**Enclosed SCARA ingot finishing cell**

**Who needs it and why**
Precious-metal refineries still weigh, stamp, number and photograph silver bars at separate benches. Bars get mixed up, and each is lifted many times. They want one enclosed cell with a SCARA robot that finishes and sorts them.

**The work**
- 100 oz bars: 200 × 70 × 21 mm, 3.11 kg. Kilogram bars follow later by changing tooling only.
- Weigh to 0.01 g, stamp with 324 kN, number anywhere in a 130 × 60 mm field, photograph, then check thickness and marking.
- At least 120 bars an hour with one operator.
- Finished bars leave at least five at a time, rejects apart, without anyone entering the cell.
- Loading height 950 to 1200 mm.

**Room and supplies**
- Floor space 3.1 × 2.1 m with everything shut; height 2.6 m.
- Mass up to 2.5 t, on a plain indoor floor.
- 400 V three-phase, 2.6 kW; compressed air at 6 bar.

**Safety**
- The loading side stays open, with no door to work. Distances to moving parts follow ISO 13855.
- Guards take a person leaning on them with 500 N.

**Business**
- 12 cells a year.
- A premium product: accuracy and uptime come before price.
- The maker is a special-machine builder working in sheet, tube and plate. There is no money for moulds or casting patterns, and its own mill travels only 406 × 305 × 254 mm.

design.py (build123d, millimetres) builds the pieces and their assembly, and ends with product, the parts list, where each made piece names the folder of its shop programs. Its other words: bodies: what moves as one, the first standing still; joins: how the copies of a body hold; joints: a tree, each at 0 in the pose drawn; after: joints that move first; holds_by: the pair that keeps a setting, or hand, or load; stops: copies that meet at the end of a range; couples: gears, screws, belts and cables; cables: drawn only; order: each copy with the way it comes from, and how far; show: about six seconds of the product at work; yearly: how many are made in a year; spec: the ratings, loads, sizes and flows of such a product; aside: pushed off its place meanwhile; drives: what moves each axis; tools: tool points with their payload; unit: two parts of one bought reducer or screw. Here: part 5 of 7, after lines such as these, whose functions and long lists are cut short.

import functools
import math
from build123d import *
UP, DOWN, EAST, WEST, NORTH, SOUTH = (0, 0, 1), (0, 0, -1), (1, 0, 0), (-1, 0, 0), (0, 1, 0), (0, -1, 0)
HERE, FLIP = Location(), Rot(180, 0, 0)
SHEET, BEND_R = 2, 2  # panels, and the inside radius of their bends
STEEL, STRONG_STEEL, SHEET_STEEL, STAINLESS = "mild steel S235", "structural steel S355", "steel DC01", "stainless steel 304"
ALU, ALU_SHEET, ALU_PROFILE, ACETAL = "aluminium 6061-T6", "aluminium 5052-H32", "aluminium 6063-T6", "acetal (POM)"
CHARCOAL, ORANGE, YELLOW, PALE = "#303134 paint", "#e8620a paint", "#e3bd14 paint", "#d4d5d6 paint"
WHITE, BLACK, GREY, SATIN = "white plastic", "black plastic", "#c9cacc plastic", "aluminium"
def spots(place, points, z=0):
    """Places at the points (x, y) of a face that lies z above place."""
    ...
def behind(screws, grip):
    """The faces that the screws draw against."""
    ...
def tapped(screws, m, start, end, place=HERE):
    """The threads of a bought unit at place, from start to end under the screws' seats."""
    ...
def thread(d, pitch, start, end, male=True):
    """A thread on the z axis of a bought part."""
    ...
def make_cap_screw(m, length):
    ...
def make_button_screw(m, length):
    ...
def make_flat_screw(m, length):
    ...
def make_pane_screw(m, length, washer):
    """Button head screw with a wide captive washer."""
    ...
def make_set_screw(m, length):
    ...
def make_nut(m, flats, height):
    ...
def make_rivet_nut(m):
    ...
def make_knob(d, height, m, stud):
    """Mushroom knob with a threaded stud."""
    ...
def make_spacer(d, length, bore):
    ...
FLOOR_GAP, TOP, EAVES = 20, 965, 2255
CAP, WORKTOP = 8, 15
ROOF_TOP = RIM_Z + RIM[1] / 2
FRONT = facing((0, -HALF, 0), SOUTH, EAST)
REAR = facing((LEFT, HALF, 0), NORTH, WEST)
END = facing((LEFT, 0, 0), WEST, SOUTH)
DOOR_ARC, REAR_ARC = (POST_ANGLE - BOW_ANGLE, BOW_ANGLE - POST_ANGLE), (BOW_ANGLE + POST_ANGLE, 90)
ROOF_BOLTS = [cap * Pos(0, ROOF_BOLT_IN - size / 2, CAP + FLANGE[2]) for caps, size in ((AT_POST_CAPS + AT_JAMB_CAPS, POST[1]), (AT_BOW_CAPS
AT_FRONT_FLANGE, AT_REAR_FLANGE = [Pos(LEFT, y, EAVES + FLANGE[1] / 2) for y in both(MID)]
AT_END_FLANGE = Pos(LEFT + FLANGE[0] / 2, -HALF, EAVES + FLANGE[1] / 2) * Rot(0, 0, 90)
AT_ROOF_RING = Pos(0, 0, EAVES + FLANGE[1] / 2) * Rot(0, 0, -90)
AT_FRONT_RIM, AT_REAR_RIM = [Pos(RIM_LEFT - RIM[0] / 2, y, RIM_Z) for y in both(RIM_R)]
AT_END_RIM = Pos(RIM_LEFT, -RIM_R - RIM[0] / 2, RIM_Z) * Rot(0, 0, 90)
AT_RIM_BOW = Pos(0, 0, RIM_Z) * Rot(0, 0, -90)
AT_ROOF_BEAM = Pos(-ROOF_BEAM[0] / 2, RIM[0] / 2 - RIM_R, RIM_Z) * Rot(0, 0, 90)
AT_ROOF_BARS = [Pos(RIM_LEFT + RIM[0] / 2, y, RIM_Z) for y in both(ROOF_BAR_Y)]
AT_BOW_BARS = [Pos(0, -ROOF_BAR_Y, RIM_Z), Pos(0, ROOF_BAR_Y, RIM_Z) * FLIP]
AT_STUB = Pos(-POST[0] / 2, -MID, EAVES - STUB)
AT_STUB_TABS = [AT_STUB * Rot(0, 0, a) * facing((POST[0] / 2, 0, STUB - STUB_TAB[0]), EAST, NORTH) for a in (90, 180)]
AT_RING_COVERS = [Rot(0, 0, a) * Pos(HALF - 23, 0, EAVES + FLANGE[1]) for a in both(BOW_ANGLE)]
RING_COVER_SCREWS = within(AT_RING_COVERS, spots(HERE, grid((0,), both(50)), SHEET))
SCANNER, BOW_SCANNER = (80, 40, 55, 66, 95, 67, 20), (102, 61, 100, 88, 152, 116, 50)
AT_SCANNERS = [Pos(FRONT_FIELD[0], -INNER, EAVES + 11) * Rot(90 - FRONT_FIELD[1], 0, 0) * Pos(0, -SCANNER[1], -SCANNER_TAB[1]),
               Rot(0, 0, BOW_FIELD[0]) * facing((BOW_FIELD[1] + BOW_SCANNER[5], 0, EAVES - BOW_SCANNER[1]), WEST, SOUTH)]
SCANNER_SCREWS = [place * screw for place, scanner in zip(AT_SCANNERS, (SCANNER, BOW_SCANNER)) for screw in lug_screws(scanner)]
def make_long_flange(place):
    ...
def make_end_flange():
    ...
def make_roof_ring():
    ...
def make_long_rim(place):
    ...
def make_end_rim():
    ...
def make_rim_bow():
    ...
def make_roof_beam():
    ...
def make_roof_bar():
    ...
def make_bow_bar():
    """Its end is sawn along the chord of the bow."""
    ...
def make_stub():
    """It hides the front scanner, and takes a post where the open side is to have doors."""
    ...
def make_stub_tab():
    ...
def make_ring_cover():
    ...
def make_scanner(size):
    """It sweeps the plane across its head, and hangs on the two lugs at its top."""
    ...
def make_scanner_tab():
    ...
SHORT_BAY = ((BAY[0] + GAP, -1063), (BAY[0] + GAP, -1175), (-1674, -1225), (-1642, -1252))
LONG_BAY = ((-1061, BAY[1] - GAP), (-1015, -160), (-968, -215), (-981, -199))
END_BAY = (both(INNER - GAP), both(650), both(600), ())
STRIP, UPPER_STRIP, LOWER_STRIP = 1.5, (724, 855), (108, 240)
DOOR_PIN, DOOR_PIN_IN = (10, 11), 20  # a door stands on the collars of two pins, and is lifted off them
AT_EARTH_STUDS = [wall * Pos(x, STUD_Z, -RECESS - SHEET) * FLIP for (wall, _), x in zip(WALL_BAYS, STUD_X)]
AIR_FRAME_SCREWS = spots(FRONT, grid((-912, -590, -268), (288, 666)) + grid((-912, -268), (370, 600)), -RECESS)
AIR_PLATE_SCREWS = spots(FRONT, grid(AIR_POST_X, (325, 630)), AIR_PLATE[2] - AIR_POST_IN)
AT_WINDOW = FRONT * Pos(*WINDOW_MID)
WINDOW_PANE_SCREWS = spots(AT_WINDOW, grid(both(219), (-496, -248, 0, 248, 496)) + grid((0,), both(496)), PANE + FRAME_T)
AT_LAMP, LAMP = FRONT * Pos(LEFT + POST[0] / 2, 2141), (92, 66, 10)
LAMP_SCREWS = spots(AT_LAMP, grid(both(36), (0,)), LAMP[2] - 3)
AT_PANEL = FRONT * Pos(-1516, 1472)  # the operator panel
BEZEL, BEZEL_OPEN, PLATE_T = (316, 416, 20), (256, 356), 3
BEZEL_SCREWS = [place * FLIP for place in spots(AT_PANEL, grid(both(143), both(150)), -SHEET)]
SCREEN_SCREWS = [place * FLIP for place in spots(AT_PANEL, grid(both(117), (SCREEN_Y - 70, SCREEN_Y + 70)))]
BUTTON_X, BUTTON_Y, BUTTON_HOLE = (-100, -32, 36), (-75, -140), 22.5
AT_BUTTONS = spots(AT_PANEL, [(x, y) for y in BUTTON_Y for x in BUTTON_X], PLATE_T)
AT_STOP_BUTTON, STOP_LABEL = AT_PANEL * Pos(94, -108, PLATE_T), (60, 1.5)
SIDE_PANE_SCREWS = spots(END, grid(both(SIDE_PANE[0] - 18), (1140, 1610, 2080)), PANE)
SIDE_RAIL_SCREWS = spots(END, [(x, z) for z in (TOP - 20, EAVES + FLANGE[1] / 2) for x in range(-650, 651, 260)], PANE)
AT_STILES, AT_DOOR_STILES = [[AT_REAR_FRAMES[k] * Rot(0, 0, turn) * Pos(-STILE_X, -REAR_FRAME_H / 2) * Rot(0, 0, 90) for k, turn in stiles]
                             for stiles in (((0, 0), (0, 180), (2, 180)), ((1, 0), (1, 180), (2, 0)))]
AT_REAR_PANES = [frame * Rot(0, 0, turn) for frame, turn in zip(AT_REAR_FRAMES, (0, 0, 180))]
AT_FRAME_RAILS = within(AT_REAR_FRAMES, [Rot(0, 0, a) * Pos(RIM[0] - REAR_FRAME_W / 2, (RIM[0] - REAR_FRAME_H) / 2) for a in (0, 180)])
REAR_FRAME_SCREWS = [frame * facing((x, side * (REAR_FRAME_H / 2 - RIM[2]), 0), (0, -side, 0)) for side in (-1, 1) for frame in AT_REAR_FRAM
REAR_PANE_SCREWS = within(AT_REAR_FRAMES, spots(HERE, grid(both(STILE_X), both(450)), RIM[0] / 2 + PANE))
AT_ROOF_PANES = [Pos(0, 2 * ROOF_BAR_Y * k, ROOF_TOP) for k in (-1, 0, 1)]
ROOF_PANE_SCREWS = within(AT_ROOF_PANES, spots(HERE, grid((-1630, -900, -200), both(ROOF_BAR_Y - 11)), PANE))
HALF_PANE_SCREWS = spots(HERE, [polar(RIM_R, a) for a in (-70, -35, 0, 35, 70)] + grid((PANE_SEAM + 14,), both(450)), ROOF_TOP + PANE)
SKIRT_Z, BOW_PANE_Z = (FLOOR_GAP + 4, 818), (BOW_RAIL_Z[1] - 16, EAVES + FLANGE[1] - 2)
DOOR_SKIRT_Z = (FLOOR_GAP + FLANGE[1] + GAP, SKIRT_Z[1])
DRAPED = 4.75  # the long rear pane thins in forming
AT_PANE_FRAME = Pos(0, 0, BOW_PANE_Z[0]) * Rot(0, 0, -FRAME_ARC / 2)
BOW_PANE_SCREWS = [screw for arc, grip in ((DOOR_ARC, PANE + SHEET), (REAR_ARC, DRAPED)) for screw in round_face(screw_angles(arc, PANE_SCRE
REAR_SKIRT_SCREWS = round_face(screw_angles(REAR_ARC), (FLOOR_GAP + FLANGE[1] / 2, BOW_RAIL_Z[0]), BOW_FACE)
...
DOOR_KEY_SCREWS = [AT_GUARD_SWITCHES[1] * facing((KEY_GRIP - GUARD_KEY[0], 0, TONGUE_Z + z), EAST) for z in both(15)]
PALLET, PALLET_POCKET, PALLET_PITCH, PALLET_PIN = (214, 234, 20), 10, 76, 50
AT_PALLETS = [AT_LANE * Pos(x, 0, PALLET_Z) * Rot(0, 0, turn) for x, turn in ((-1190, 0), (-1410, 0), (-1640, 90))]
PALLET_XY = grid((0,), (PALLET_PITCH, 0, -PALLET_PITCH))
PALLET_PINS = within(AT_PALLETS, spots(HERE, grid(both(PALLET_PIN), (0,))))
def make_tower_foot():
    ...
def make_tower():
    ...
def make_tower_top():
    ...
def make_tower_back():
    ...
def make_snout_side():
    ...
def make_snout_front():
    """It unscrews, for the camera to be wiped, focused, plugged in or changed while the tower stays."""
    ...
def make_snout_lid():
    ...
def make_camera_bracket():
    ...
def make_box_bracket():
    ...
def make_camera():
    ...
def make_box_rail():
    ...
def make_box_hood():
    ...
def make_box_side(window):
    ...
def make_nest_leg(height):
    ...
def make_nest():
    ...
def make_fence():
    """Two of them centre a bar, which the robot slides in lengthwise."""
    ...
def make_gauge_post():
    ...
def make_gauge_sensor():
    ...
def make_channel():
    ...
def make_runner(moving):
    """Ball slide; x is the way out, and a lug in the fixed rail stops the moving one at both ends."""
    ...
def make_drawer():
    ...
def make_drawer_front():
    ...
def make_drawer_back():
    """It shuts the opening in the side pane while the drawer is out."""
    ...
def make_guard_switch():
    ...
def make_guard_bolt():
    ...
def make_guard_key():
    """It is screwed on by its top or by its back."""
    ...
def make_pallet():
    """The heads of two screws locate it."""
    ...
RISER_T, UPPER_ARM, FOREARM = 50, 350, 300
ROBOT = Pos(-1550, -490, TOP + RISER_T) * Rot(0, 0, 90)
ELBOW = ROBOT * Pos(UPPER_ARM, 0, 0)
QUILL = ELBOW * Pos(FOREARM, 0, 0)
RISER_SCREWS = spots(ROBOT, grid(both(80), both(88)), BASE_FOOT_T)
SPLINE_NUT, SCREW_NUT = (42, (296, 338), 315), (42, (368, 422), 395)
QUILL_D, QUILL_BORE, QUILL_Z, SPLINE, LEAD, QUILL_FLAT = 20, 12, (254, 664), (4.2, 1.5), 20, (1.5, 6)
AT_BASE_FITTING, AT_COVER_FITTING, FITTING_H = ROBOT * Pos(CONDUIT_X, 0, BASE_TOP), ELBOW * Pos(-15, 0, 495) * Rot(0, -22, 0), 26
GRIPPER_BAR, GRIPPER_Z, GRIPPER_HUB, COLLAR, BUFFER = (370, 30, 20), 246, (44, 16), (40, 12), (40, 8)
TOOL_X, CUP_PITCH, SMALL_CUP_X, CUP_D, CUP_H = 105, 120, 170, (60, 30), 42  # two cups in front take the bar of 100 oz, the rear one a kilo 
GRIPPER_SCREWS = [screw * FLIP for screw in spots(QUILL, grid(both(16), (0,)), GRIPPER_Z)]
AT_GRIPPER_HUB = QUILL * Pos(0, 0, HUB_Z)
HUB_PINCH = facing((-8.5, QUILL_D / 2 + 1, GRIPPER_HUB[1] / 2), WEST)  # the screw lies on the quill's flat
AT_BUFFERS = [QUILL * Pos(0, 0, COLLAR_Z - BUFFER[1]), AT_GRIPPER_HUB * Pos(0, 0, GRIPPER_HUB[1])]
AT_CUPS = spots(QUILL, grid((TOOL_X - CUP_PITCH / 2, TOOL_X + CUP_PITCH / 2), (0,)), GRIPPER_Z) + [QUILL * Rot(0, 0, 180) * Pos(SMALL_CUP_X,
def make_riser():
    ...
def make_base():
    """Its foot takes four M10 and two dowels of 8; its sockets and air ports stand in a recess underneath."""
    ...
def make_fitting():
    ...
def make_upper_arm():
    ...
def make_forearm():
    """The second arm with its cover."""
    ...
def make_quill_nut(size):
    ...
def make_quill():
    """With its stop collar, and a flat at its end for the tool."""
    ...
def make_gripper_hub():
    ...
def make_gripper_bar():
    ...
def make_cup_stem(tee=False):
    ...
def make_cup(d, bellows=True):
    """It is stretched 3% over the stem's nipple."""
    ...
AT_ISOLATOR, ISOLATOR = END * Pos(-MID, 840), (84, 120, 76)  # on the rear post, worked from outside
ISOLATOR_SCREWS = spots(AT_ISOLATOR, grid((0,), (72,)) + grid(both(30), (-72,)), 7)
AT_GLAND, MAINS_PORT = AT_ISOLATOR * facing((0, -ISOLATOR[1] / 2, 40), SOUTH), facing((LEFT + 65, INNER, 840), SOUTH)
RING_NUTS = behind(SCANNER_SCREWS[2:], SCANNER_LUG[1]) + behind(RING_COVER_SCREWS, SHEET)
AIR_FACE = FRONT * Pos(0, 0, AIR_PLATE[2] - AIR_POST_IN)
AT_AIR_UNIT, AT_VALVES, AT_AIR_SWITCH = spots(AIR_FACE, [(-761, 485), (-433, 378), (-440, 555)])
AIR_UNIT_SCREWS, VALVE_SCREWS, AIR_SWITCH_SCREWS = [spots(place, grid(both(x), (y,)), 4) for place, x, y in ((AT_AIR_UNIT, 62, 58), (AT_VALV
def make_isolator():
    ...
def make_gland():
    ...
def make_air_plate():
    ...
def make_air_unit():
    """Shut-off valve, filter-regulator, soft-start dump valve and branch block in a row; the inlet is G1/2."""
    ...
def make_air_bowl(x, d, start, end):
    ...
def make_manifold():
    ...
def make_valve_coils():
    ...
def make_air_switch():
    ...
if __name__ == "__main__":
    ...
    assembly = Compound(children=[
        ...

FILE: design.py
        *[place * make_sleeve(12, 20, 36, (20, 40), WORM_BOX, 5) for place in AT_BELT_MOTORS],  # Belt gearmotor shaft
        *[place * make_cap_screw(5, 70) for place in BELT_MOTOR_SCREWS],  # Cap screw M5x70
        *[place * make_set_screw(5, 8) for place in ROLLER_SET_SCREWS],  # Roller set screw
        *[place * make_take_up() for place in AT_TAKE_UPS],  # Take-up block
        *[place * make_cap_screw(5, 25) for place in DRAW_SCREWS],  # Cap screw M5x25
        AT_GATE * make_gate_plate(),  # Gate plate-1
        *[place * make_cap_screw(6, 16) for place in GATE_PLATE_SCREWS],  # Cap screw M6x16
        AT_GATE * make_gate_cylinder(),  # Gate cylinder-1
        AT_GATE * make_gate_rod(),  # Gate rod-1
        *[place * make_cap_screw(4, 55) for place in GATE_SCREWS],  # Cap screw M4x55
        AT_GATE * Pos(0, 0, GATE_ROD) * make_buffer(*GATE_PAD, 4, 10),  # Gate pad-1
        AT_SIDE_GUIDES[0] * make_side_guide(gate=True),  # Gate guide-1
        *[place * make_side_guide() for place in AT_SIDE_GUIDES[1:]],  # Side guide
        *[place * make_bridge() for place in AT_BRIDGES],  # Bridge
        *[place * make_flat_screw(4, 20) for place in SIDE_GUIDE_SCREWS],  # Side guide screw
        *[place * make_knob(20, 18, 6, 20) for place in BRIDGE_KNOBS],  # Bridge knob
        BELTS[1] * make_stop_pad(),  # Stop pad-1
        *[place * make_flat_screw(4, 16) for place in STOP_PAD_SCREWS],  # Countersunk screw M4x16
        AT_SENSOR_ARM * make_sensor_arm(),  # Sensor arm-1
        *[place * make_cap_screw(3, 16) for place in SENSOR_ARM_SCREWS],  # Cap screw M3x16
        AT_MARKER * make_marker_foot(),  # Marker foot-1
        AT_MARKER_COLUMN * make_marker_column(),  # Marker column-1
        AT_Z_SLIDE * make_slide(Z_SLIDE),  # Marker Z slide-1
        AT_Z_CARRIAGE * make_carriage(Z_SLIDE),  # Marker Z carriage-1
        *[place * make_cap_screw(6, 40) for place in Z_SLIDE_SCREWS],  # Z slide screw
        AT_MARKER * make_marker_bracket(),  # Marker bracket-1
        *[place * make_cap_screw(6, 16) for place in HEAD_BRACKET_SCREWS],  # Cap screw M6x16
        AT_Y_SLIDE * make_slide(Y_SLIDE),  # Marker Y slide-1
        AT_Y_SLIDE * make_carriage(Y_SLIDE),  # Marker Y carriage-1
        *[place * make_cap_screw(4, 22) for place in Y_SLIDE_SCREWS],  # Y slide screw
        AT_X_SLIDE * make_cross_plate(),  # Cross plate-1
        *[place * make_flat_screw(4, 16) for place in CROSS_PLATE_SCREWS],  # Countersunk screw M4x16
        AT_X_SLIDE * make_slide(X_SLIDE),  # Marker X slide-1
        AT_X_SLIDE * make_carriage(X_SLIDE),  # Marker X carriage-1
        *[place * make_cap_screw(4, 25) for place in X_SLIDE_SCREWS],  # X slide screw
        AT_SOLENOID * make_solenoid(),  # Stylus solenoid-1
        AT_SOLENOID * make_stylus(),  # Stylus-1
        *[place * make_cap_screw(4, 14) for place in SOLENOID_SCREWS],  # Cap screw M4x14
        AT_MARKER * make_marker_cover(),  # Marker cover-1
        *[place * make_button_screw(5, 8) for place in MARKER_COVER_SCREWS],  # Button screw M5x8
        AT_MARKER * make_marker_face(),  # Marker face-1
        *[place * make_cap_screw(8, 25) for place in MARKER_SCREWS],  # Cap screw M8x25
        AT_TOWER * make_tower_foot(),  # Tower foot-1
        AT_TOWER * make_tower(),  # Tower-1
        *[place * make_snout_side() for place in AT_SNOUT_SIDES],  # Snout side
        AT_TOWER * make_snout_front(),  # Snout front-1
        AT_TOWER * Pos(LID_FROM[0], 0, LID_FROM[1]) * Rot(0, -LID_ANGLE, 0) * make_snout_lid(),  # Snout lid-1
        AT_TOWER * make_tower_top(),  # Tower top-1
        AT_CAMERA_BRACKET * make_camera_bracket(),  # Camera bracket-1
        HERE * make_box_bracket(),  # Box camera bracket-1
        *[place * make_camera() for place in [AT_CAMERAS[0]] + [AT_CAMERAS[1]]],  # Camera
        *[place * make_cap_screw(4, 10) for place in CAMERA_SCREWS[:2] + CAMERA_SCREWS[2:]],  # Cap screw M4x10
        *[place * make_cap_screw(8, 25) for place in TOWER_SCREWS],  # Cap screw M8x25
        AT_TOWER * make_tower_back(),  # Tower back-1
        *[place * make_box_rail() for place in AT_BOX_RAILS],  # Box rail
        *[place * make_cap_screw(6, 16) for place in BOX_RAIL_SCREWS],  # Cap screw M6x16
        HERE * make_box_hood(),  # Box hood-1
        Pos(BOX_X[1] - SHEET, 0, 0) * make_box_side(True),  # Box window side-1
        Pos(BOX_X[0], 0, 0) * make_box_side(False),  # Box side-1
        *[place * Pos(0, 0, 12) * make_set_screw(6, 25) for place in AT_NEST_LEGS],  # Nest stud
        *[place * make_nest_leg(NEST_Z[0]) for place in AT_NEST_LEGS[:4]],  # Nest leg
        *[place * make_nest_leg(NEST_Z[1]) for place in AT_NEST_LEGS[4:]],  # Short nest leg
        *[place * make_nest() for place in AT_NESTS],  # Nest
        *[place * make_flat_screw(6, 30) for place in NEST_SCREWS],  # Countersunk screw M6x30
        *[place * make_fence() for place in AT_FENCES],  # Fence
        *[place * make_cap_screw(5, 20) for place in FENCE_SCREWS],  # Cap screw M5x20
        AT_GAUGE * make_gauge_post(),  # Gauge post-1
        AT_GAUGE_SENSOR * make_gauge_sensor(),  # Thickness sensor-1
        *[place * make_cap_screw(4, 10) for place in GAUGE_SENSOR_SCREWS],  # Cap screw M4x10
        *[place * make_cap_screw(6, 16) for place in GAUGE_SCREWS],  # Cap screw M6x16
        AT_LANE * make_channel(),  # Drawer channel-1
        *[place * make_cap_screw(6, 16) for place in CHANNEL_SCREWS],  # Cap screw M6x16
        *[place * make_runner(False) for place in AT_RUNNERS],  # Fixed runner
        *[place * make_runner(True) for place in AT_RUNNERS],  # Moving runner
        *[place * make_button_screw(5, 8) for place in RUNNER_SCREWS],  # Button screw M5x8
        AT_LANE * make_drawer(),  # Drawer-1
        AT_LANE * make_drawer_front(),  # Drawer front-1
        AT_LANE * make_drawer_back(),  # Drawer back-1
        *[place * make_button_screw(5, 10) for place in DRAWER_SCREWS + GUARD_KEY_SCREWS],  # Button screw M5x10
        AT_DRAWER_HANDLE * make_handle(),  # Bow handle-5
        *[place * make_button_screw(6, 16) for place in DRAWER_HANDLE_SCREWS],  # Button screw M6x16
        *[place * make_guard_key() for place in AT_GUARD_SWITCHES],  # Guard key
        *[place * make_guard_switch() for place in AT_GUARD_SWITCHES],  # Guard switch
        *[place * make_guard_bolt() for place in AT_GUARD_SWITCHES],  # Guard bolt
        *[place * make_cap_screw(5, 70) for place in GUARD_SWITCH_SCREWS],  # Cap screw M5x70
        *[place * make_pallet() for place in AT_PALLETS],  # Pallet
        *[place * make_cap_screw(6, 16) for place in PALLET_PINS],  # Cap screw M6x16
        *[place * make_ingot(BAR[1], BAR[0], BAR[2]) for place in spots(AT_PALLETS[0], PALLET_XY[:2], PALLET[2] - PALLET_POCKET)],  # Silver bar
        AT_TERMINAL * make_terminal(),  # Marker controller-1
        AT_TERMINAL * make_keyboard(),  # Marker keyboard-1
        AT_TERMINAL * make_shelf(),  # Controller shelf-1
        *[place * make_button_screw(6, 12) for place in SHELF_SCREWS],  # Button screw M6x12
        *[place * make_button_screw(5, 10) for place in TERMINAL_SCREWS],  # Button screw M5x10
        AT_PANEL * make_control_plate(),  # Control plate-1
        AT_SCREEN * make_screen(),  # Touch screen-1
        *[place * make_cap_screw(3, 8) for place in SCREEN_SCREWS],  # Cap screw M3x8
        *[place * make_button("push") for place in AT_BUTTONS[:2]],  # White button
        AT_BUTTONS[3] * make_button("push"),  # Blue button-1
        *[place * make_button("turn") for place in AT_BUTTONS[2:3] + AT_BUTTONS[4:]],  # Selector switch
        AT_STOP_BUTTON * make_spacer(*STOP_LABEL, BUTTON_HOLE),  # Stop label-1
        AT_STOP_BUTTON * Pos(0, 0, STOP_LABEL[1]) * make_button("stop"),  # Emergency stop-1
        *[place * make_nut(22, 27, 5) for place in [place * Pos(0, 0, -PLATE_T) * FLIP for place in AT_BUTTONS + [AT_STOP_BUTTON]]],  # Button nut
        AT_PANEL * make_bezel(),  # Bezel-1
        FRONT * make_column_panel(),  # Column panel-1
        *[place * make_cap_screw(5, 16) for place in BEZEL_SCREWS],  # Cap screw M5x16
        FRONT * make_column_back(),  # Column back-1
        FRONT * make_apron(),  # Apron-1
        AT_LAMP * make_lamp(),  # Signal lamp-1
        *[place * make_button_screw(4, 12) for place in LAMP_SCREWS],  # Button screw M4x12
        FRONT * make_window_panel(),  # Window panel-1
        ROBOT * make_riser(),  # Riser-1
        ROBOT * make_base(),  # Robot base-1
        ROBOT * make_upper_arm(),  # Upper arm-1
        ELBOW * make_forearm(),  # Forearm-1
        *[place * make_fitting() for place in (AT_BASE_FITTING, AT_COVER_FITTING)],  # Conduit fitting
        QUILL * make_quill_nut(SPLINE_NUT),  # Spline nut-1
        QUILL * make_quill_nut(SCREW_NUT),  # Screw nut-1
        QUILL * make_quill(),  # Quill-1
        *[place * make_spacer(*BUFFER, QUILL_D - 0.4) for place in AT_BUFFERS],  # Quill buffer
        QUILL * make_gripper_bar(),  # Gripper bar-1
        AT_GRIPPER_HUB * make_gripper_hub(),  # Gripper hub-1
        *[place * make_cap_screw(5, 35) for place in GRIPPER_SCREWS],  # Gripper screw
        AT_CUPS[0] * make_cup_stem(tee=True),  # Tee stem-1
        *[place * make_cup_stem() for place in AT_CUPS[1:]],  # Cup stem
        *[place * make_cup(CUP_D[0]) for place in AT_CUPS[:2]],  # Large cup
        AT_CUPS[2] * make_cup(CUP_D[1], bellows=False),  # Small cup-1
        AT_GRIPPER_HUB * HUB_PINCH * make_cap_screw(5, 25),  # Cap screw M5x25-5
        *[place * make_cap_screw(10, 75) for place in RISER_SCREWS],  # Robot bolt
        AT_FRONT_FLANGE * make_long_flange(AT_FRONT_FLANGE),  # Front flange-1
        AT_END_FLANGE * make_end_flange(),  # End flange-1
        AT_REAR_FLANGE * make_long_flange(AT_REAR_FLANGE),  # Rear flange-1
        AT_ROOF_RING * make_roof_ring(),  # Roof ring-1
        AT_STUB * make_stub(),  # Stub-1
        *[place * make_stub_tab() for place in AT_STUB_TABS],  # Stub tab
        AT_SCANNERS[0] * make_scanner_tab(),  # Scanner tab-1
        AT_SCANNERS[0] * make_scanner(SCANNER),  # Safety scanner-1
        AT_SCANNERS[1] * make_scanner(BOW_SCANNER),  # Bow safety scanner-1
        *[place * make_ring_cover() for place in AT_RING_COVERS],  # Ring cover
        AT_FRONT_RIM * make_long_rim(AT_FRONT_RIM),  # Front rim-1
        AT_END_RIM * make_end_rim(),  # End rim-1
        AT_REAR_RIM * make_long_rim(AT_REAR_RIM),  # Rear rim-1
        AT_RIM_BOW * make_rim_bow(),  # Rim bow-1
        AT_ROOF_BEAM * make_roof_beam(),  # Roof beam-1
        *[place * make_roof_bar() for place in AT_ROOF_BARS],  # Roof bar
        *[place * make_bow_bar() for place in AT_BOW_BARS],  # Bow bar
        AT_WINDOW * make_window_pane(),  # Window pane-1
        AT_WINDOW * make_window_frame(),  # Window frame-1
        *[place * make_button_screw(5, 18) for place in WINDOW_PANE_SCREWS],  # Window screw
        *[place * make_stile() for place in AT_STILES],  # Stile
        *[place * make_door_stile() for place in AT_DOOR_STILES],  # Door stile
        *[place * make_frame_rail() for place in AT_FRAME_RAILS],  # Frame rail
        *[place * make_cap_screw(6, 16) for place in REAR_FRAME_SCREWS],  # Cap screw M6x16
        *[place * make_rear_pane() for place in AT_REAR_PANES],  # Rear pane
        AT_REAR_HANDLE * make_handle(),  # Bow handle-6
        END * make_side_pane(),  # Side pane-1
        *[place * make_pane_screw(5, 16, 16) for place in REAR_PANE_SCREWS + SIDE_PANE_SCREWS + SIDE_RAIL_SCREWS],  # Pane screw
        *[place * make_roof_pane() for place in AT_ROOF_PANES],  # Roof pane
        Pos(0, 0, ROOF_TOP) * make_half_pane(),  # Half-round pane-1
        *[place * make_pane_screw(5, 16, 16) for place in ROOF_PANE_SCREWS + HALF_PANE_SCREWS],  # Pane screw
        on_bow(DOOR_ARC, DOOR_SKIRT_Z) * make_door_skirt(),  # Door skirt-1
        *[place * make_door_rib() for place in AT_DOOR_RIBS],  # Door rib
        AT_SKIRT_LOCK * make_cam_lock(),  # Cam lock-1
        AT_SKIRT_LOCK * make_lock_plug(),  # Lock plug-1
        AT_LOCK_NUT * make_nut(22, 27, 5),  # Lock nut-1
        AT_SKIRT_LOCK * make_lock_tongue(),  # Lock tongue-1
        TONGUE_SCREW * make_button_screw(4, 12),  # Button screw M4x12-3

        *[place * make_hinge_leaf(1) for place in AT_POST_LEAVES + AT_REAR_HINGES],  # Post leaf
        *[place * make_hinge_leaf(-1) for place in AT_DOOR_LEAVES + AT_REAR_HINGES],  # Door leaf
        *[place * make_button_screw(5, 16) for place in HINGE_SCREWS],  # Panel screw
        on_bow(REAR_ARC, SKIRT_Z) * make_rear_skirt(),  # Rear skirt-1
        *[place * make_button_screw(6, 16) for place in REAR_SKIRT_SCREWS],  # Button screw M6x16
        on_pane(DOOR_ARC) * make_bow_pane(DOOR_ARC),  # Door pane-1
        AT_PANE_FRAME * make_pane_frame(),  # Pane frame-1
        on_pane(REAR_ARC) * make_bow_pane(REAR_ARC, DRAPED),  # Rear bow pane-1
        *[place * make_pane_screw(6, 18, 20) for place in BOW_PANE_SCREWS],  # Bow pane screw
        *[place * make_door(SHORT_BAY) for place in [FRONT, REAR]],  # Short door
        *[place * make_strip(SHORT_BAY, UPPER_STRIP) for place in [FRONT, REAR]],  # Short upper strip
        *[place * make_strip(SHORT_BAY, LOWER_STRIP) for place in [FRONT, REAR]],  # Short lower strip
        *[place * make_sill(SHORT_BAY) for place in on_sill([FRONT, REAR])],  # Short sill
        *[place * make_fascia(SHORT_BAY) for place in [FRONT, REAR]],  # Short fascia
        FRONT * make_door(LONG_BAY, air=True),  # Air door-1
        FRONT * make_air_frame(),  # Air frame-1
        *[place * make_button_screw(4, 6) for place in AIR_FRAME_SCREWS],  # Air frame screw
        REAR * make_door(LONG_BAY),  # Long door-1
        *[place * make_strip(LONG_BAY, UPPER_STRIP) for place in [FRONT, REAR]],  # Long upper strip
        *[place * make_strip(LONG_BAY, LOWER_STRIP) for place in [FRONT, REAR]],  # Long lower strip
        *[place * make_sill(LONG_BAY) for place in on_sill([FRONT, REAR])],  # Long sill
        *[place * make_fascia(LONG_BAY) for place in [FRONT, REAR]],  # Long fascia
        *[place * make_door(END_BAY) for place in [END]],  # End door
        *[place * make_strip(END_BAY, UPPER_STRIP) for place in [END]],  # End upper strip
        *[place * make_strip(END_BAY, LOWER_STRIP) for place in [END]],  # End lower strip
        *[place * make_sill(END_BAY) for place in on_sill([END])],  # End sill
        *[place * make_stud(6, 12, 12, 2) for place in AT_EARTH_STUDS],  # Earth stud
        *[place * Pos(0, 0, 2) * make_nut(6, 10, 5.2) for place in AT_EARTH_STUDS],  # Earth nut
        AT_ISOLATOR * make_isolator(),  # Isolator-1
        AT_GLAND * make_gland(),  # Mains gland-1
        *[place * make_button_screw(4, 12) for place in ISOLATOR_SCREWS],  # Button screw M4x12
        AIR_FACE * make_air_plate(),  # Air plate-1
        AT_AIR_UNIT * make_air_unit(),  # Air unit-1
        AT_AIR_UNIT * make_air_bowl(-94, 34, 42, 108),  # Shut-off knob-1
        AT_AIR_UNIT * make_air_bowl(-94, 38, -42, -165),  # Water trap-1
        AT_AIR_UNIT * make_air_bowl(32, 24, -80, -173),  # Silencer-1
        AT_VALVES * make_manifold(),  # Valve manifold-1
        AT_VALVES * make_valve_coils(),  # Valve coils-1
        AT_AIR_SWITCH * make_air_switch(),  # Air switch-1
        *[place * make_button_screw(5, 8) for place in AIR_UNIT_SCREWS + VALVE_SCREWS + AIR_SWITCH_SCREWS],  # Button screw M5x8
        *[place * make_button_screw(5, 16) for place in AIR_PLATE_SCREWS + REAR_HINGE_SCREWS + SCANNER_SCREWS],  # Panel screw
        *[place * make_button_screw(5, 12) for place in SNOUT_SCREWS + RING_COVER_SCREWS],  # Black panel screw
        *[place * make_rivet_nut(5) for place in behind(SNOUT_SCREWS, SHEET) + behind(REAR_HINGE_SCREWS, 3) + behind(DOOR_KEY_SCREWS, KEY_GRIP) + behind(GUARD_SWITCH_SCREWS[2:], GUARD_SWITCH[2])],  # Rivet nut M5
        *[place * make_rivet_nut(5) for place in RING_NUTS],  # Rivet nut M5
        *[place * make_cap_screw(5, 25) for place in BED_SCREWS + DOOR_KEY_SCREWS],  # Cap screw M5x25
        *[place * make_cap_screw(6, 16) for place in REAR_HANDLE_SCREWS],  # Cap screw M6x16
        *[place * make_cap_screw(6, 25) for place in LIFT_SCREWS + TAKE_UP_SCREWS + END_POST_SCREWS],  # Cap screw M6x25
        *[place * make_cap_screw(8, 25) for place in ROOF_BOLTS + STAY_PIN_SCREWS + STAY_SCREWS],  # Cap screw M8x25
    ])


def made(folder, material, finish, **more):
    return {"folder": folder, "material": material, "finish": finish, **more}


def bought(name, material, finish, grams, **more):
    return {"bought": name, "material": material, "finish": finish, "grams": grams, **more}


def copies(name, first, last):
    return [f"{name}-{k}" for k in range(first, last + 1)]


def put(names, way, travel):
    return {"put": names, "from": way, "travel": travel}


def from_west(names, lift):
    """It comes in under the press."""
    return {"put": names, "path": [[0, 0, lift], [-420, 0, 0], [0, 0, 1300]]}


def each(name, first, last, other, kind):
    return [[copy, other, kind] for copy in copies(name, first, last)]


def way_of(place):
    return tuple(round(v, 4) + 0 for v in place.z_axis.direction)


def driven(name, screws, travel, *beyond, first=1):
    """Each screw comes along its own axis; those that point one way go in together."""
    ways = {}
    for k, screw in enumerate(screws, first):
        ways.setdefault(way_of(screw), []).append(f"{name}-{k}")
    return [{"put": names, "path": [[travel * v for v in way], *beyond]} if beyond else put(names, way, travel) for way, names in ways.items()]


def hung(door, wall, stud, *more):
    """A cabinet door gets its earth stud, and is lowered on to its pins."""
    inward = way_of(wall * FLIP)
    return [{"group": door.lower(), "steps": [put([door], UP, 20), put([f"Earth stud-{stud}"], inward, 20), put([f"Earth nut-{stud}"], inward, 20), *more]},
            {"put": [f"@{door.lower()}"], "path": [[0, 0, DOOR_PIN[1] + 1], [-100 * v + 0 for v in inward]]}]


def point(place):
    return [round(v, 3) for v in place.position]


def joint(name, kind, on, moves, place, axis=None, reach=None):
    """It lies on the z axis of place, unless another axis is given."""
    return {"name": name, "type": kind, "on": on, "moves": moves, "at": point(place), "axis": axis or [round(v, 6) + 0 for v in place.z_axis.direction], **({"range": list(reach)} if reach else {})}


def stops(name, reach, *pairs):
    return [{"joint": name, "at": at, "between": [f"{piece}-1" for piece in pair]} for at, pair in zip(reach, pairs * 2)]


def drive(name, case, shaft, rated, peak, speed, copy=1, **more):
    return {"joint": name, "by": [f"{case}-{copy}", f"{shaft}-{copy}"], "rated": rated, "peak": peak, "speed": speed, **more}


def cups_over(place, heading):
    """The robot's angles, with the gripper pointing along heading."""
    x, y, _ = (ROBOT.inverse() * Pos(*polar(-TOOL_X, heading)) * place).position
    elbow = math.acos((x * x + y * y - UPPER_ARM ** 2 - FOREARM ** 2) / (2 * UPPER_ARM * FOREARM))
    shoulder = math.atan2(y, x) - math.atan2(FOREARM * math.sin(elbow), UPPER_ARM + FOREARM * math.cos(elbow))
    return {"shoulder": round(math.degrees(shoulder), 1), "elbow": round(math.degrees(elbow), 1), "roll": round(heading - 90 - math.degrees(shoulder + elbow), 1)}


def belts(angle):
    return {"inlet drive roller": angle, "outlet drive roller": -angle}


CUP_Z = TOP + RISER_T + GRIPPER_Z - CUP_H
CLEAR_OF_BOX = cups_over(QUILL * Pos(TOOL_X - 70, 0), 90)  # the gripper backs out of the check box before the arm swings
SCARA = "catalogue SCARA robot, reach 650, 6 kg, stroke 224 between its buffers (210 in use), complete with its four servo motors, reducers, ball screw spline and two air lines"

product = {
    "name": "Ingot finishing cell with SCARA robot",
    "yearly": 12,
    "pieces": {
        "Front post": made("front_post", STEEL, CHARCOAL),
        "End plinth": made("end_plinth", STEEL, CHARCOAL),
        "Rear post": made("rear_post", STEEL, CHARCOAL),
        "Plinth": made("plinth", STEEL, CHARCOAL),
        "Short post": made("short_post", STEEL, CHARCOAL),
        "Bow corner post": made("bow_corner_post", STEEL, CHARCOAL),
        "Floor bearer": made("floor_bearer", STEEL, CHARCOAL),
        "Foot plate": made("foot_plate", STEEL, CHARCOAL),
        "Lock rail": made("lock_rail", STEEL, CHARCOAL),
        "End lock rail": made("end_lock_rail", STEEL, CHARCOAL),
        "Front rail": made("front_rail", STEEL, CHARCOAL),
        "Rear rail": made("rear_rail", STEEL, CHARCOAL),
        "End rail": made("end_rail", STEEL, CHARCOAL),
        "Bearer": made("bearer", STEEL, CHARCOAL),
        "Air post": made("air_post", STEEL, CHARCOAL),
        "Mid post": made("mid_post", STEEL, CHARCOAL),
        "Transom": made("transom", STEEL, CHARCOAL),
        "Mullion": made("mullion", STEEL, CHARCOAL),
        "Floor ring": made("floor_ring", STEEL, CHARCOAL),
        "Lock post": made("lock_post", STEEL, CHARCOAL),
        "Hinge post": made("hinge_post", STEEL, CHARCOAL),
        "Door bow": made("door_bow", STEEL, CHARCOAL),
        "Door keeper": made("door_keeper", STEEL, CHARCOAL),
        "Post buffer": bought("rubber buffer 40 x 34, stud M6 x 10", "rubber", "black rubber", 55, threads=thread(6, 1, 0, -10)),
        "Rear bow": made("rear_bow", STEEL, CHARCOAL),
        "Post cap": made("post_cap", STEEL, CHARCOAL),
        "Jamb cap": made("jamb_cap", STEEL, CHARCOAL),
        "Bow post cap": made("bow_post_cap", STEEL, CHARCOAL),
        "Frame foot": bought("all-steel machine foot M16 x 80, base 80", "zinc steel", "dark grey steel", 220, threads=thread(16, 2, 35, 115)),
        "Foot nut": {"bought": "ISO4032 M16"},
        "Rivet nut M5": bought("multi-grip blind rivet nut M5, small head, sheet 0.5-5, steel", "zinc steel", "zinc steel", 1.6, threads=thread(5, 0.8, -4.5, -10, False)),
        "Rivet nut M6": bought("multi-grip blind rivet nut M6, small head, sheet 0.5-5, steel", "zinc steel", "zinc steel", 3.4, threads=thread(6, 1, -4.5, -11, False)),
        "Rivet nut M8": bought("multi-grip blind rivet nut M8, small head, sheet 0.5-5, steel", "zinc steel", "zinc steel", 5.3, threads=thread(8, 1.25, -5, -13, False)),
        "Shim": bought("pack of shim washers 6.6 x 18, made up to the gap from 0.5, 1 and 2", "stainless steel", "stainless steel", 3),
        "Door pin": bought("locating pin 10 x 11 with collar, stud M6 x 12", "steel", "zinc steel", 13, threads=thread(6, 1, 0, -12)),
        "Controller tray": made("controller_tray", "galvanised steel DX51D", "zinc steel"),
        "Robot controller": bought("four-axis servo controller 230 V 1.2 kW, sold with the SCARA robot, with its two cables, fieldbus, safe stop, safe torque off and safe zones", "steel", "#c9cacc paint", 14000),
        "Panel screw": {"bought": "ISO7380 M5x16"},
        "Button screw M6x16": {"bought": "ISO7380 M6x16", "finish": "blackened steel"},
        "Backplate": made("backplate", "galvanised steel DX51D", "zinc steel"),
        "Earth screw": {"bought": "ISO4762 M6x12"},
        "DIN rail": bought("top hat rail 35 x 7.5 x 560", "steel", "zinc steel", 190),
        "Main breaker": bought("circuit breaker 3 poles, 400 V C16, with rail clip", "pa66", WHITE, 360),
        "Branch breaker": bought("circuit breaker 230 V C6, with rail clip", "pa66", WHITE, 120),
        "Contactor": bought("contactor 400 V 18 A or 24 V 25 A, coil 24 V, with mirror contact, with rail clip", "pa66", "#55585c plastic", 370),
        "Safety relay": bought("configurable safety relay 24 V, 10 ms, eight two-channel inputs, six instant and four delayed outputs of 2 A, with rail clip", "pa66", "#e3bd14 plastic", 320),
        "Power supply": bought("rail power supply 230 V to 24 V, 20 A, with rail clip", "pa66", "aluminium", 1000),
        "Inverter": bought("frequency inverter 400 V 0.55 kW, with fieldbus, safe torque off and brake output, with rail clip", "pa66", "#3a3b3e plastic", 1100),
        "PLC": bought("PLC 24 V with 32 inputs and 24 outputs, with rail clip", "pa66", "#55585c plastic", 700),
        "Network switch": bought("Ethernet switch and remote access router 24 V, with rail clip", "pa66", "#55585c plastic", 260),
        "Belt driver": bought("DC motor driver 24 V 8 A, with run and speed inputs, with rail clip", "pa66", "#4a7a52 plastic", 140),
        "Terminals": bought("row of 56 feed-through, neutral, earth and fused terminals, 2.5 mm2, with fuses of 2 A, 6.3 A and 10 A, with rail clip", "pa66", GREY, 480),
        "Cap screw M6x16": {"bought": "ISO4762 M6x16"},
        "Inner wall": made("inner_wall", SHEET_STEEL, CHARCOAL),
        "Grommet": bought("push-in cable bush for a 32 hole", "rubber", "black rubber", 9),
        "Indexer": bought("barrel cam index gearbox, 8 stops, flange 160, 150 N m", "cast iron", "#5d6a72 paint", 42000, threads=tapped(INDEXER_SCREWS, 10, WORKTOP, WORKTOP + 26, AT_DIAL) + tapped(GEARMOTOR_SCREWS, 8, 100, 124, AT_DIAL)),
        "Indexer flange": bought("barrel cam index gearbox, 8 stops, flange 160, 150 N m", "alloy steel", "ground steel", 11000, threads=tapped(HUB_SCREWS, 8, 28, 43, AT_DIAL)),
        "Indexer cam": bought("barrel cam index gearbox, 8 stops, flange 160, 150 N m", "alloy steel", "ground steel", 6000),
        "Dowel": {"bought": "ISO2338 8x24"},
        "Dial gearmotor": bought("worm gear brake motor 400 V 0.37 kW, 50 rpm, 50 N m, keyed hollow shaft 25", "aluminium", "#9aa0ad paint", 11500),
        "Dial gearmotor shaft": bought("worm gear brake motor 400 V 0.37 kW, 50 rpm, 50 N m, keyed hollow shaft 25", "steel", "bright steel", 1100, threads=tapped([collar_screw(CAM_D, 100)], 6, 0, 8)),
        "Gearmotor screw": {"bought": "ISO4762 M8x120"},
        "Cam set screw": {"bought": "ISO4026 M6x8"},
        "Worktop": made("worktop", STEEL, "#55504d paint"),
        "Indexer screw": {"bought": "ISO4762 M10x35"},
        "Countersunk screw M8x30": {"bought": "ISO10642 M8x30"},
        "Stand foot plate": made("stand_foot_plate", STRONG_STEEL, CHARCOAL),
        "Stand leg": made("stand_leg", STRONG_STEEL, CHARCOAL),
        "Stand top": made("stand_top", STRONG_STEEL, CHARCOAL),
        "Rear C plate": made("rear_c_plate", STRONG_STEEL, PALE),
        "Press bed": made("press_bed", STRONG_STEEL, PALE),
        "Head plate": made("head_plate", STRONG_STEEL, PALE),
        "Back plate": made("back_plate", STRONG_STEEL, PALE),
        "Front C plate": made("front_c_plate", STRONG_STEEL, PALE),
        "Press foot": bought("levelling foot M16 x 80, base 100, 1500 kg", "zinc steel", "dark grey steel", 460, threads=thread(16, 2, 45, 125)),
        "Guide bush": bought("bronze bush 20 x 25 x 30", "bronze", "bronze", 42),
        "Press cylinder": bought("air-over-oil press cylinder 324 kN at 6 bar, stroke 60 with a power stroke of 10 from any point, with end sensors", "steel", "bright steel", 52000, threads=tapped(CYLINDER_SCREWS, 16, SEAT_T, SEAT_T + 36, AT_PRESS)),
        "Ram": bought("air-over-oil press cylinder 324 kN at 6 bar, stroke 60 with a power stroke of 10 from any point, with end sensors", "steel", "chrome", 12000, threads=tapped(HOLDER_SCREWS, 8, RAM_PLATE_T + 20, RAM_PLATE_T + 44, AT_PRESS)),
        "Cylinder screw": {"bought": "ISO4762 M16x80"},
        "Ram plate": made("ram_plate", STRONG_STEEL, PALE),
        "Guide rod": made("guide_rod", "steel C45", "bright steel"),
        "Guide rod screw": {"bought": "ISO4762 M8x65"},
        "Rod lock": bought("rod lock for a rod of 20, applied by springs, released by air, 1400 N, with a switch", "aluminium", SATIN, 750),
        "Rod lock screw": {"bought": "ISO4762 M6x80"},
        "Bar sensor": bought("photocell with background suppression, 20 to 300 mm, 24 V, PNP", "plastic", GREY, 20),
        "Bar sensor screw": {"bought": "ISO4762 M3x20"},
        "Holder flange": made("holder_flange", "alloy steel 42CrMo4", "nickel", threads=thread(*HOLDER_THREAD, FLANGE_Z, FLANGE_Z + FLANGE_THREAD, False)),
        "Die holder": made("die_holder", "alloy steel 42CrMo4", "nickel", threads=thread(*HOLDER_THREAD, *HOLDER_STUD)),
        "Holder lock nut": made("holder_lock_nut", "alloy steel 42CrMo4", "nickel", threads=thread(*HOLDER_THREAD, 0, HOLDER_NUT[1], False)),
        "Holder screw": {"bought": "ISO4762 M8x90"},
        "Die": made("die", "tool steel O1", "ground steel"),
        "Stripper": bought("polyurethane stripper ring 58 x 37 x 16, push-on, 80 Shore A", "rubber", "#b9a27a rubber", 29),
        "Die knob": bought("mushroom knob 36, stud M8 x 16", "stainless steel", "stainless steel", 60, threads=thread(8, 1.25, 0, -16)),
        "Bolster": made("bolster", "steel C45", PALE),
        "Bolster screw": {"bought": "ISO4762 M12x70"},
        "Anvil": made("anvil", "tool steel O1", "ground steel"),
        "Cap screw M6x25": {"bought": "ISO4762 M6x25"},
        "Column nose": made("column_nose", SHEET_STEEL, CHARCOAL),
        "Button screw M6x12": {"bought": "ISO7380 M6x12", "finish": "blackened steel"},
        "Column cover": made("column_cover", SHEET_STEEL, CHARCOAL),
        "Hood post": bought("hexagon standoff M8 x 33, male and female", "zinc steel", "zinc steel", 60, threads=thread(8, 1.25, 0, -12) + thread(8, 1.25, 33, 17, False)),
        "Hood front": made("hood_front", SHEET_STEEL, CHARCOAL),
        "Hood end": made("hood_end", SHEET_STEEL, CHARCOAL),
        "Hood nose": made("hood_nose", SHEET_STEEL, CHARCOAL),
        "Hood rear": made("hood_rear", SHEET_STEEL, CHARCOAL),
        "Front band": made("front_band", SHEET_STEEL, ORANGE),
        "Rear band": made("rear_band", SHEET_STEEL, ORANGE),
        "Nose band": made("nose_band", SHEET_STEEL, ORANGE),
        "Hood washer": bought("wide washer 8.4 x 40 x 2", "stainless steel", "stainless steel", 19),
        "Hood screw": {"bought": "ISO7380 M8x12", "finish": "blackened steel"},
        "Oil block": bought("press valve block with oil reservoir, force regulator and adjustable oil pressure switch, 24 V", "aluminium", PALE, 6500),
        "Stand panel": made("stand_panel", SHEET_STEEL, CHARCOAL),
        "Stand band": made("stand_band", SHEET_STEEL, CHARCOAL),
        "Panel lock": bought("captive panel screw M6 x 16, head 28, hexagon socket", "zinc", "chrome", 26, threads=thread(6, 1, 0, -16)),
        "Recessed pull": bought("snap-in recessed pull 116 x 86", "pa6", "#3a3b3e plastic", 45),
        "Stand end": made("stand_end", SHEET_STEEL, CHARCOAL),
        "Press tie": made("press_tie", STEEL, "zinc steel"),
        "Tie screw": {"bought": "ISO4762 M10x20"},
        "Pedestal foot plate": made("pedestal_foot_plate", STEEL, CHARCOAL),
        "Pedestal side": made("pedestal_side", SHEET_STEEL, CHARCOAL),
        "Pedestal top": made("pedestal_top", STEEL, CHARCOAL),
        "Scale cover bracket": made("scale_cover_bracket", SHEET_STEEL, CHARCOAL),
        "Scale foot nut": {"bought": "ISO4032 M12"},
        "Scale foot": bought("damping foot M12 x 62, base 110", "stainless steel", "#45464a paint", 420, threads=thread(12, 1.75, 48, 110)),
        "Rear scale foot": bought("damping foot M12 x 62, base 50", "stainless steel", "#45464a paint", 180, threads=thread(12, 1.75, 48, 110)),
        "Stay pin": made("stay_pin", "steel C45", "blackened steel"),
        "Scale stay": made("scale_stay", STEEL, CHARCOAL),
        "Scale lift": bought("guided compact air cylinder 32 x 25, with end sensors and throttles", "aluminium", SATIN, 1100, threads=tapped(LIFT_SCREWS, 6, PEDESTAL_T, PEDESTAL_T + 20, AT_LIFT)),
        "Scale lift table": bought("guided compact air cylinder 32 x 25, with end sensors and throttles", "steel", "bright steel", 600, threads=tapped(CELL_SCREWS, 5, 8, 19, AT_LIFT)),
        "Weigh cell": bought("weigh cell 6200 g x 0.01 g, 24 V, with overload stops, for loads up to 100 off centre", "stainless steel", "stainless steel", 1500, threads=tapped(SCALE_ARM_SCREWS, 5, SCALE_ARM_T, SCALE_ARM_T + 12, AT_CELL)),
        "Cap screw M5x16": {"bought": "ISO4762 M5x16"},
        "Scale arm": made("scale_arm", ALU, SATIN),
        "Pan post": bought("aluminium spacer 12 x 25, bore 5.5", "aluminium", SATIN, 6),
        "Scale pan": made("scale_pan", ACETAL, WHITE),
        "Pan screw": {"bought": "ISO4762 M5x45"},
        "Pedestal lower cover": made("pedestal_lower_cover", SHEET_STEEL, CHARCOAL),
        "Pedestal upper cover": made("pedestal_upper_cover", SHEET_STEEL, CHARCOAL),
        "Pedestal rear cover": made("pedestal_rear_cover", SHEET_STEEL, CHARCOAL),
        "Black panel screw": {"bought": "ISO7380 M5x12", "finish": "blackened steel"},
        "Scale cover": made("scale_cover", SHEET_STEEL, CHARCOAL),
        "Scale cheek": made("scale_cheek", SHEET_STEEL, CHARCOAL),
        "Name plate": made("name_plate", ALU_SHEET, SATIN),
        "Standoff": made("standoff", ALU, SATIN),
        "Slide plate": made("slide_plate", ALU, "#dcdddd paint"),
        "Track": made("track", ACETAL, WHITE),
        "Countersunk screw M4x16": {"bought": "ISO10642 M4x16"},
        "Guide ring": made("guide_ring", ACETAL, WHITE),
        "Guide knob": bought("mushroom knob 20, stud M6 x 32", "plastic and steel", BLACK, 11, threads=thread(6, 1, 0, -32)),
        "Slide plate screw": {"bought": "ISO10642 M8x110"},
        "Dial hub": made("dial_hub", ALU, SATIN),
        "Hub screw": {"bought": "ISO4762 M8x40"},
        "Dial dowel": bought("dowel pin 7 m6 x 24", "steel", "bright steel", 7),
        "Dial": made("dial", ALU, "#e6e6e4 paint"),
        "Magnet": {"bought": "MAGNET 10x3"},
        "Insert": made("insert", ACETAL, WHITE),
        "Keeper screw": {"bought": "ISO10642 M4x12"},
        "Bow handle": bought("bow handle 120, M6", "pa6", BLACK, 35, threads=tapped(HANDLE_SCREWS[:2], 6, DIAL_T, DIAL_T + 15, AT_HANDLES[0])),
        "Dial pin": made("dial_pin", ALU, SATIN),
        "Index plate": made("index_plate", STAINLESS, "stainless steel"),
        "Countersunk screw M6x30": {"bought": "ISO10642 M6x30"},
        "Dial knob": bought("mushroom knob 25, stud M8 x 34", "plastic and steel", BLACK, 20, threads=thread(8, 1.25, 0, -34)),
        "Belt bed": made("belt_bed", STAINLESS, "stainless steel"),
        "Nose roller": made("nose_roller", STAINLESS, "stainless steel"),
        "Drive roller": made("drive_roller", STAINLESS, "stainless steel"),
        "Conveyor belt": bought("endless polyurethane conveyor belt on two polyester plies, 220 x 1328 x 2, 8 N a mm at 1%, tensioned by 0.25%", "rubber", "#6f8fd0 rubber", 680),
        "Belt bearing inner ring": {"bought": "BEARING 6001"},
        "Belt bearing outer ring": {"bought": "BEARING 6001"},
        "Side plate": made("side_plate", ALU, SATIN),
        "Belt bracket": made("belt_bracket", STAINLESS, "stainless steel"),
        "Guide post": made("guide_post", ALU, SATIN),
        "Belt gearmotor": bought("worm gear motor 24 V 60 W, 42 rpm, 6 N m, hollow shaft 12", "aluminium", PALE, 2300),
        "Belt gearmotor shaft": bought("worm gear motor 24 V 60 W, 42 rpm, 6 N m, hollow shaft 12", "steel", "bright steel", 220, threads=tapped([collar_screw(12, WORM_BOX)], 5, 0, 8)),
        "Cap screw M5x70": {"bought": "ISO4762 M5x70"},
        "Roller set screw": {"bought": "ISO4026 M5x8"},
        "Take-up block": made("take_up_block", ALU, SATIN),
        "Cap screw M5x25": {"bought": "ISO4762 M5x25"},
        "Gate plate": made("gate_plate", STAINLESS, "stainless steel"),
        "Gate cylinder": bought("compact air cylinder 20 x 10, with a long rod", "aluminium", SATIN, 120),
        "Gate rod": bought("compact air cylinder 20 x 10, with a long rod", "stainless steel", "chrome", 35, threads=thread(4, 0.7, GATE_ROD, GATE_ROD - 12, False)),
        "Cap screw M4x55": {"bought": "ISO4762 M4x55"},
        "Gate pad": bought("polyurethane buffer 15 x 15, stud M4 x 10", "rubber", "#b9a27a rubber", 5, threads=thread(4, 0.7, 0, -10)),
        "Gate guide": made("gate_guide", ACETAL, WHITE),
        "Side guide": made("side_guide", ACETAL, WHITE),
        "Bridge": made("bridge", ALU, SATIN),
        "Side guide screw": {"bought": "ISO10642 M4x20"},
        "Bridge knob": bought("mushroom knob 20, stud M6 x 20", "plastic and steel", BLACK, 9, threads=thread(6, 1, 0, -20)),
        "Stop pad": made("stop_pad", ACETAL, WHITE),
        "Sensor arm": made("sensor_arm", ALU, SATIN),
        "Cap screw M3x16": {"bought": "ISO4762 M3x16"},
        "Marker foot": made("marker_foot", STEEL, PALE),
        "Marker column": made("marker_column", STEEL, PALE),
        "Marker Z slide": bought("ball screw slide, stroke 180, lead 10, with NEMA 17 stepper 24 V, brake and home switch", "aluminium", SATIN, 1900),
        "Marker Z carriage": bought("ball screw slide, stroke 180, lead 10, with NEMA 17 stepper 24 V, brake and home switch", "aluminium", "black steel", 475, threads=tapped(carriage_screws(HERE, Z_SLIDE, 0), Z_SLIDE[3], 0, 14)),
        "Z slide screw": {"bought": "ISO4762 M6x40"},
        "Marker bracket": made("marker_bracket", STEEL, "zinc steel"),
        "Marker Y slide": bought("lead screw slide, stroke 100, lead 8, with NEMA 11 stepper 24 V and home switch", "aluminium", SATIN, 480),
        "Marker Y carriage": bought("lead screw slide, stroke 100, lead 8, with NEMA 11 stepper 24 V and home switch", "aluminium", "black steel", 120, threads=tapped(carriage_screws(HERE, Y_SLIDE, 0), Y_SLIDE[3], 0, 14)),
        "Y slide screw": {"bought": "ISO4762 M4x22"},
        "Cross plate": made("cross_plate", ALU, SATIN),
        "Marker X slide": bought("lead screw slide, stroke 150, lead 8, with NEMA 11 stepper 24 V and home switch", "aluminium", SATIN, 560),
        "Marker X carriage": bought("lead screw slide, stroke 150, lead 8, with NEMA 11 stepper 24 V and home switch", "aluminium", "black steel", 140, threads=tapped(carriage_screws(HERE, X_SLIDE, 0), X_SLIDE[3], 0, 14)),
        "X slide screw": {"bought": "ISO4762 M4x25"},
        "Stylus solenoid": bought("dot peen solenoid 48 V with spring-returned carbide stylus", "steel", "black steel", 330),
        "Stylus": bought("dot peen solenoid 48 V with spring-returned carbide stylus", "carbide", "bright steel", 28),
        "Cap screw M4x14": {"bought": "ISO4762 M4x14"},
        "Marker cover": made("marker_cover", SHEET_STEEL, ORANGE),
        "Button screw M5x8": {"bought": "ISO7380 M5x8"},
        "Marker face": made("marker_face", SHEET_STEEL, PALE),
        "Cap screw M8x25": {"bought": "ISO4762 M8x25"},
        "Tower foot": made("tower_foot", STEEL, CHARCOAL),
        "Tower": made("tower", SHEET_STEEL, CHARCOAL),
        "Snout side": made("snout_side", SHEET_STEEL, CHARCOAL),
        "Snout front": made("snout_front", SHEET_STEEL, CHARCOAL),
        "Snout lid": made("snout_lid", SHEET_STEEL, "#a9abad paint"),
        "Tower top": made("tower_top", SHEET_STEEL, CHARCOAL),
        "Camera bracket": made("camera_bracket", STAINLESS, "stainless steel"),
        "Box camera bracket": made("box_camera_bracket", STAINLESS, "stainless steel"),
        "Camera": bought("smart camera with ring light, 24 V 8 W", "aluminium", "black steel", 420, threads=tapped(CAMERA_SCREWS[:2], 4, 3, 12, AT_CAMERAS[0])),
        "Cap screw M4x10": {"bought": "ISO4762 M4x10"},
        "Tower back": made("tower_back", SHEET_STEEL, CHARCOAL),
        "Box rail": made("box_rail", ALU_PROFILE, SATIN),
        "Box hood": made("box_hood", SHEET_STEEL, CHARCOAL),
        "Box window side": made("box_window_side", SHEET_STEEL, CHARCOAL),
        "Box side": made("box_side", SHEET_STEEL, CHARCOAL),
        "Nest stud": {"bought": "ISO4026 M6x25"},
        "Nest leg": made("nest_leg", ALU, SATIN),
        "Short nest leg": made("short_nest_leg", ALU, SATIN),
        "Nest": made("nest", ALU, SATIN),
        "Fence": made("fence", ACETAL, WHITE),
        "Cap screw M5x20": {"bought": "ISO4762 M5x20"},
        "Gauge post": made("gauge_post", STRONG_STEEL, "zinc steel"),
        "Thickness sensor": bought("laser distance sensor 24 V, 0.01 mm", "aluminium", "#8d8f93 paint", 90, threads=tapped(GAUGE_SENSOR_SCREWS, 4, 5, 14, AT_GAUGE_SENSOR)),
        "Drawer channel": made("drawer_channel", STAINLESS, "stainless steel"),
        "Fixed runner": bought("ball bearing slide 53 x 19 x 1000, travel 750, 100 kg a pair", "steel", "zinc steel", 1500, threads=tapped(RUNNER_SCREWS[:3], 5, DRAWER_T, DRAWER_T + 6, AT_RUNNERS[0])),
        "Moving runner": bought("ball bearing slide 53 x 19 x 1000, travel 750, 100 kg a pair", "steel", "zinc steel", 1100, threads=tapped(DRAWER_SCREWS[:3], 5, DRAWER_T, DRAWER_T + 8, AT_RUNNERS[0])),
        "Drawer": made("drawer", STAINLESS, "stainless steel"),
        "Drawer front": made("drawer_front", STAINLESS, "stainless steel"),
        "Drawer back": made("drawer_back", STAINLESS, "stainless steel"),
        "Button screw M5x10": {"bought": "ISO7380 M5x10"},
        "Guard key": bought("tongue actuator for a guard locking switch", "stainless steel", "stainless steel", 160, threads=tapped(GUARD_KEY_SCREWS, 5, DRAWER_T, DRAWER_T + 10, AT_GUARD_SWITCHES[0])),
        "Guard switch": bought("guard locking switch 24 V 7 W, locked by a spring and released by its solenoid, 1000 N, two channels for guard and bolt", "pa66", BLACK, 260),
        "Guard bolt": bought("guard locking switch 24 V 7 W, locked by a spring and released by its solenoid, 1000 N, two channels for guard and bolt", "steel", "bright steel", 20),
        "Pallet": made("pallet", ACETAL, WHITE),
        "Silver bar": bought("silver bar 100 oz", "silver", "silver", 3110, prop=True),
        "Marker controller": bought("dot marker controller with keyboard and Ethernet, 230 V 300 W, with a 48 V supply for the stylus", "steel", ORANGE, 4800, threads=tapped(TERMINAL_SCREWS, 5, SHEET, 12, AT_TERMINAL)),
        "Marker keyboard": bought("dot marker controller with keyboard and Ethernet, 230 V 300 W, with a 48 V supply for the stylus", "plastic", GREY, 700),
        "Controller shelf": made("controller_shelf", SHEET_STEEL, CHARCOAL),
        "Control plate": made("control_plate", ALU_SHEET, SATIN),
        "Touch screen": bought("touch panel 10.4 inch, 24 V 12 W", "plastic and glass", "#56688f plastic", 1300, threads=tapped(SCREEN_SCREWS, 3, 3, 9.5, AT_SCREEN)),

        "Cap screw M3x8": {"bought": "ISO4762 M3x8"},
        "White button": bought("industrial push button 22 mm, momentary, lit 24 V, white", "pa66", WHITE, 35, threads=thread(22, 1.5, -1, -18)),
        "Blue button": bought("industrial push button 22 mm, momentary, lit 24 V, blue", "pa66", "#1d4fa8 plastic", 35, threads=thread(22, 1.5, -1, -18)),
        "Selector switch": bought("selector switch 22 mm, 2 positions, 1 NO", "pa66", BLACK, 40, threads=thread(22, 1.5, -1, -18)),
        "Stop label": bought("yellow collar 60 for a stop button of 22", "pa66", "#e3bd14 plastic", 4),
        "Emergency stop": bought("mushroom stop button 22 mm, latching, two NC channels", "pa66", "#d0101c plastic", 60, threads=thread(22, 1.5, -1, -18)),
        "Button nut": bought("panel nut M22 x 1.5", "pa66", GREY, 3, threads=thread(22, 1.5, 0, 5, False)),
        "Bezel": made("bezel", ALU, ORANGE),
        "Column panel": made("column_panel", SHEET_STEEL, CHARCOAL),
        "Column back": made("column_back", SHEET_STEEL, CHARCOAL),
        "Apron": made("apron", SHEET_STEEL, CHARCOAL),
        "Signal lamp": bought("LED signal lamp, three colours, 24 V 3 W", "pc", "#e4ecd4 plastic", 70),
        "Button screw M4x12": {"bought": "ISO7380 M4x12"},
        "Window panel": made("window_panel", SHEET_STEEL, CHARCOAL),
        "Riser": made("riser", STEEL, CHARCOAL),
        "Robot base": bought(SCARA, "aluminium", "#3b3c3f paint", 12000),
        "Upper arm": bought(SCARA, "aluminium", YELLOW, 5000),
        "Forearm": bought(SCARA, "aluminium", YELLOW, 9500),
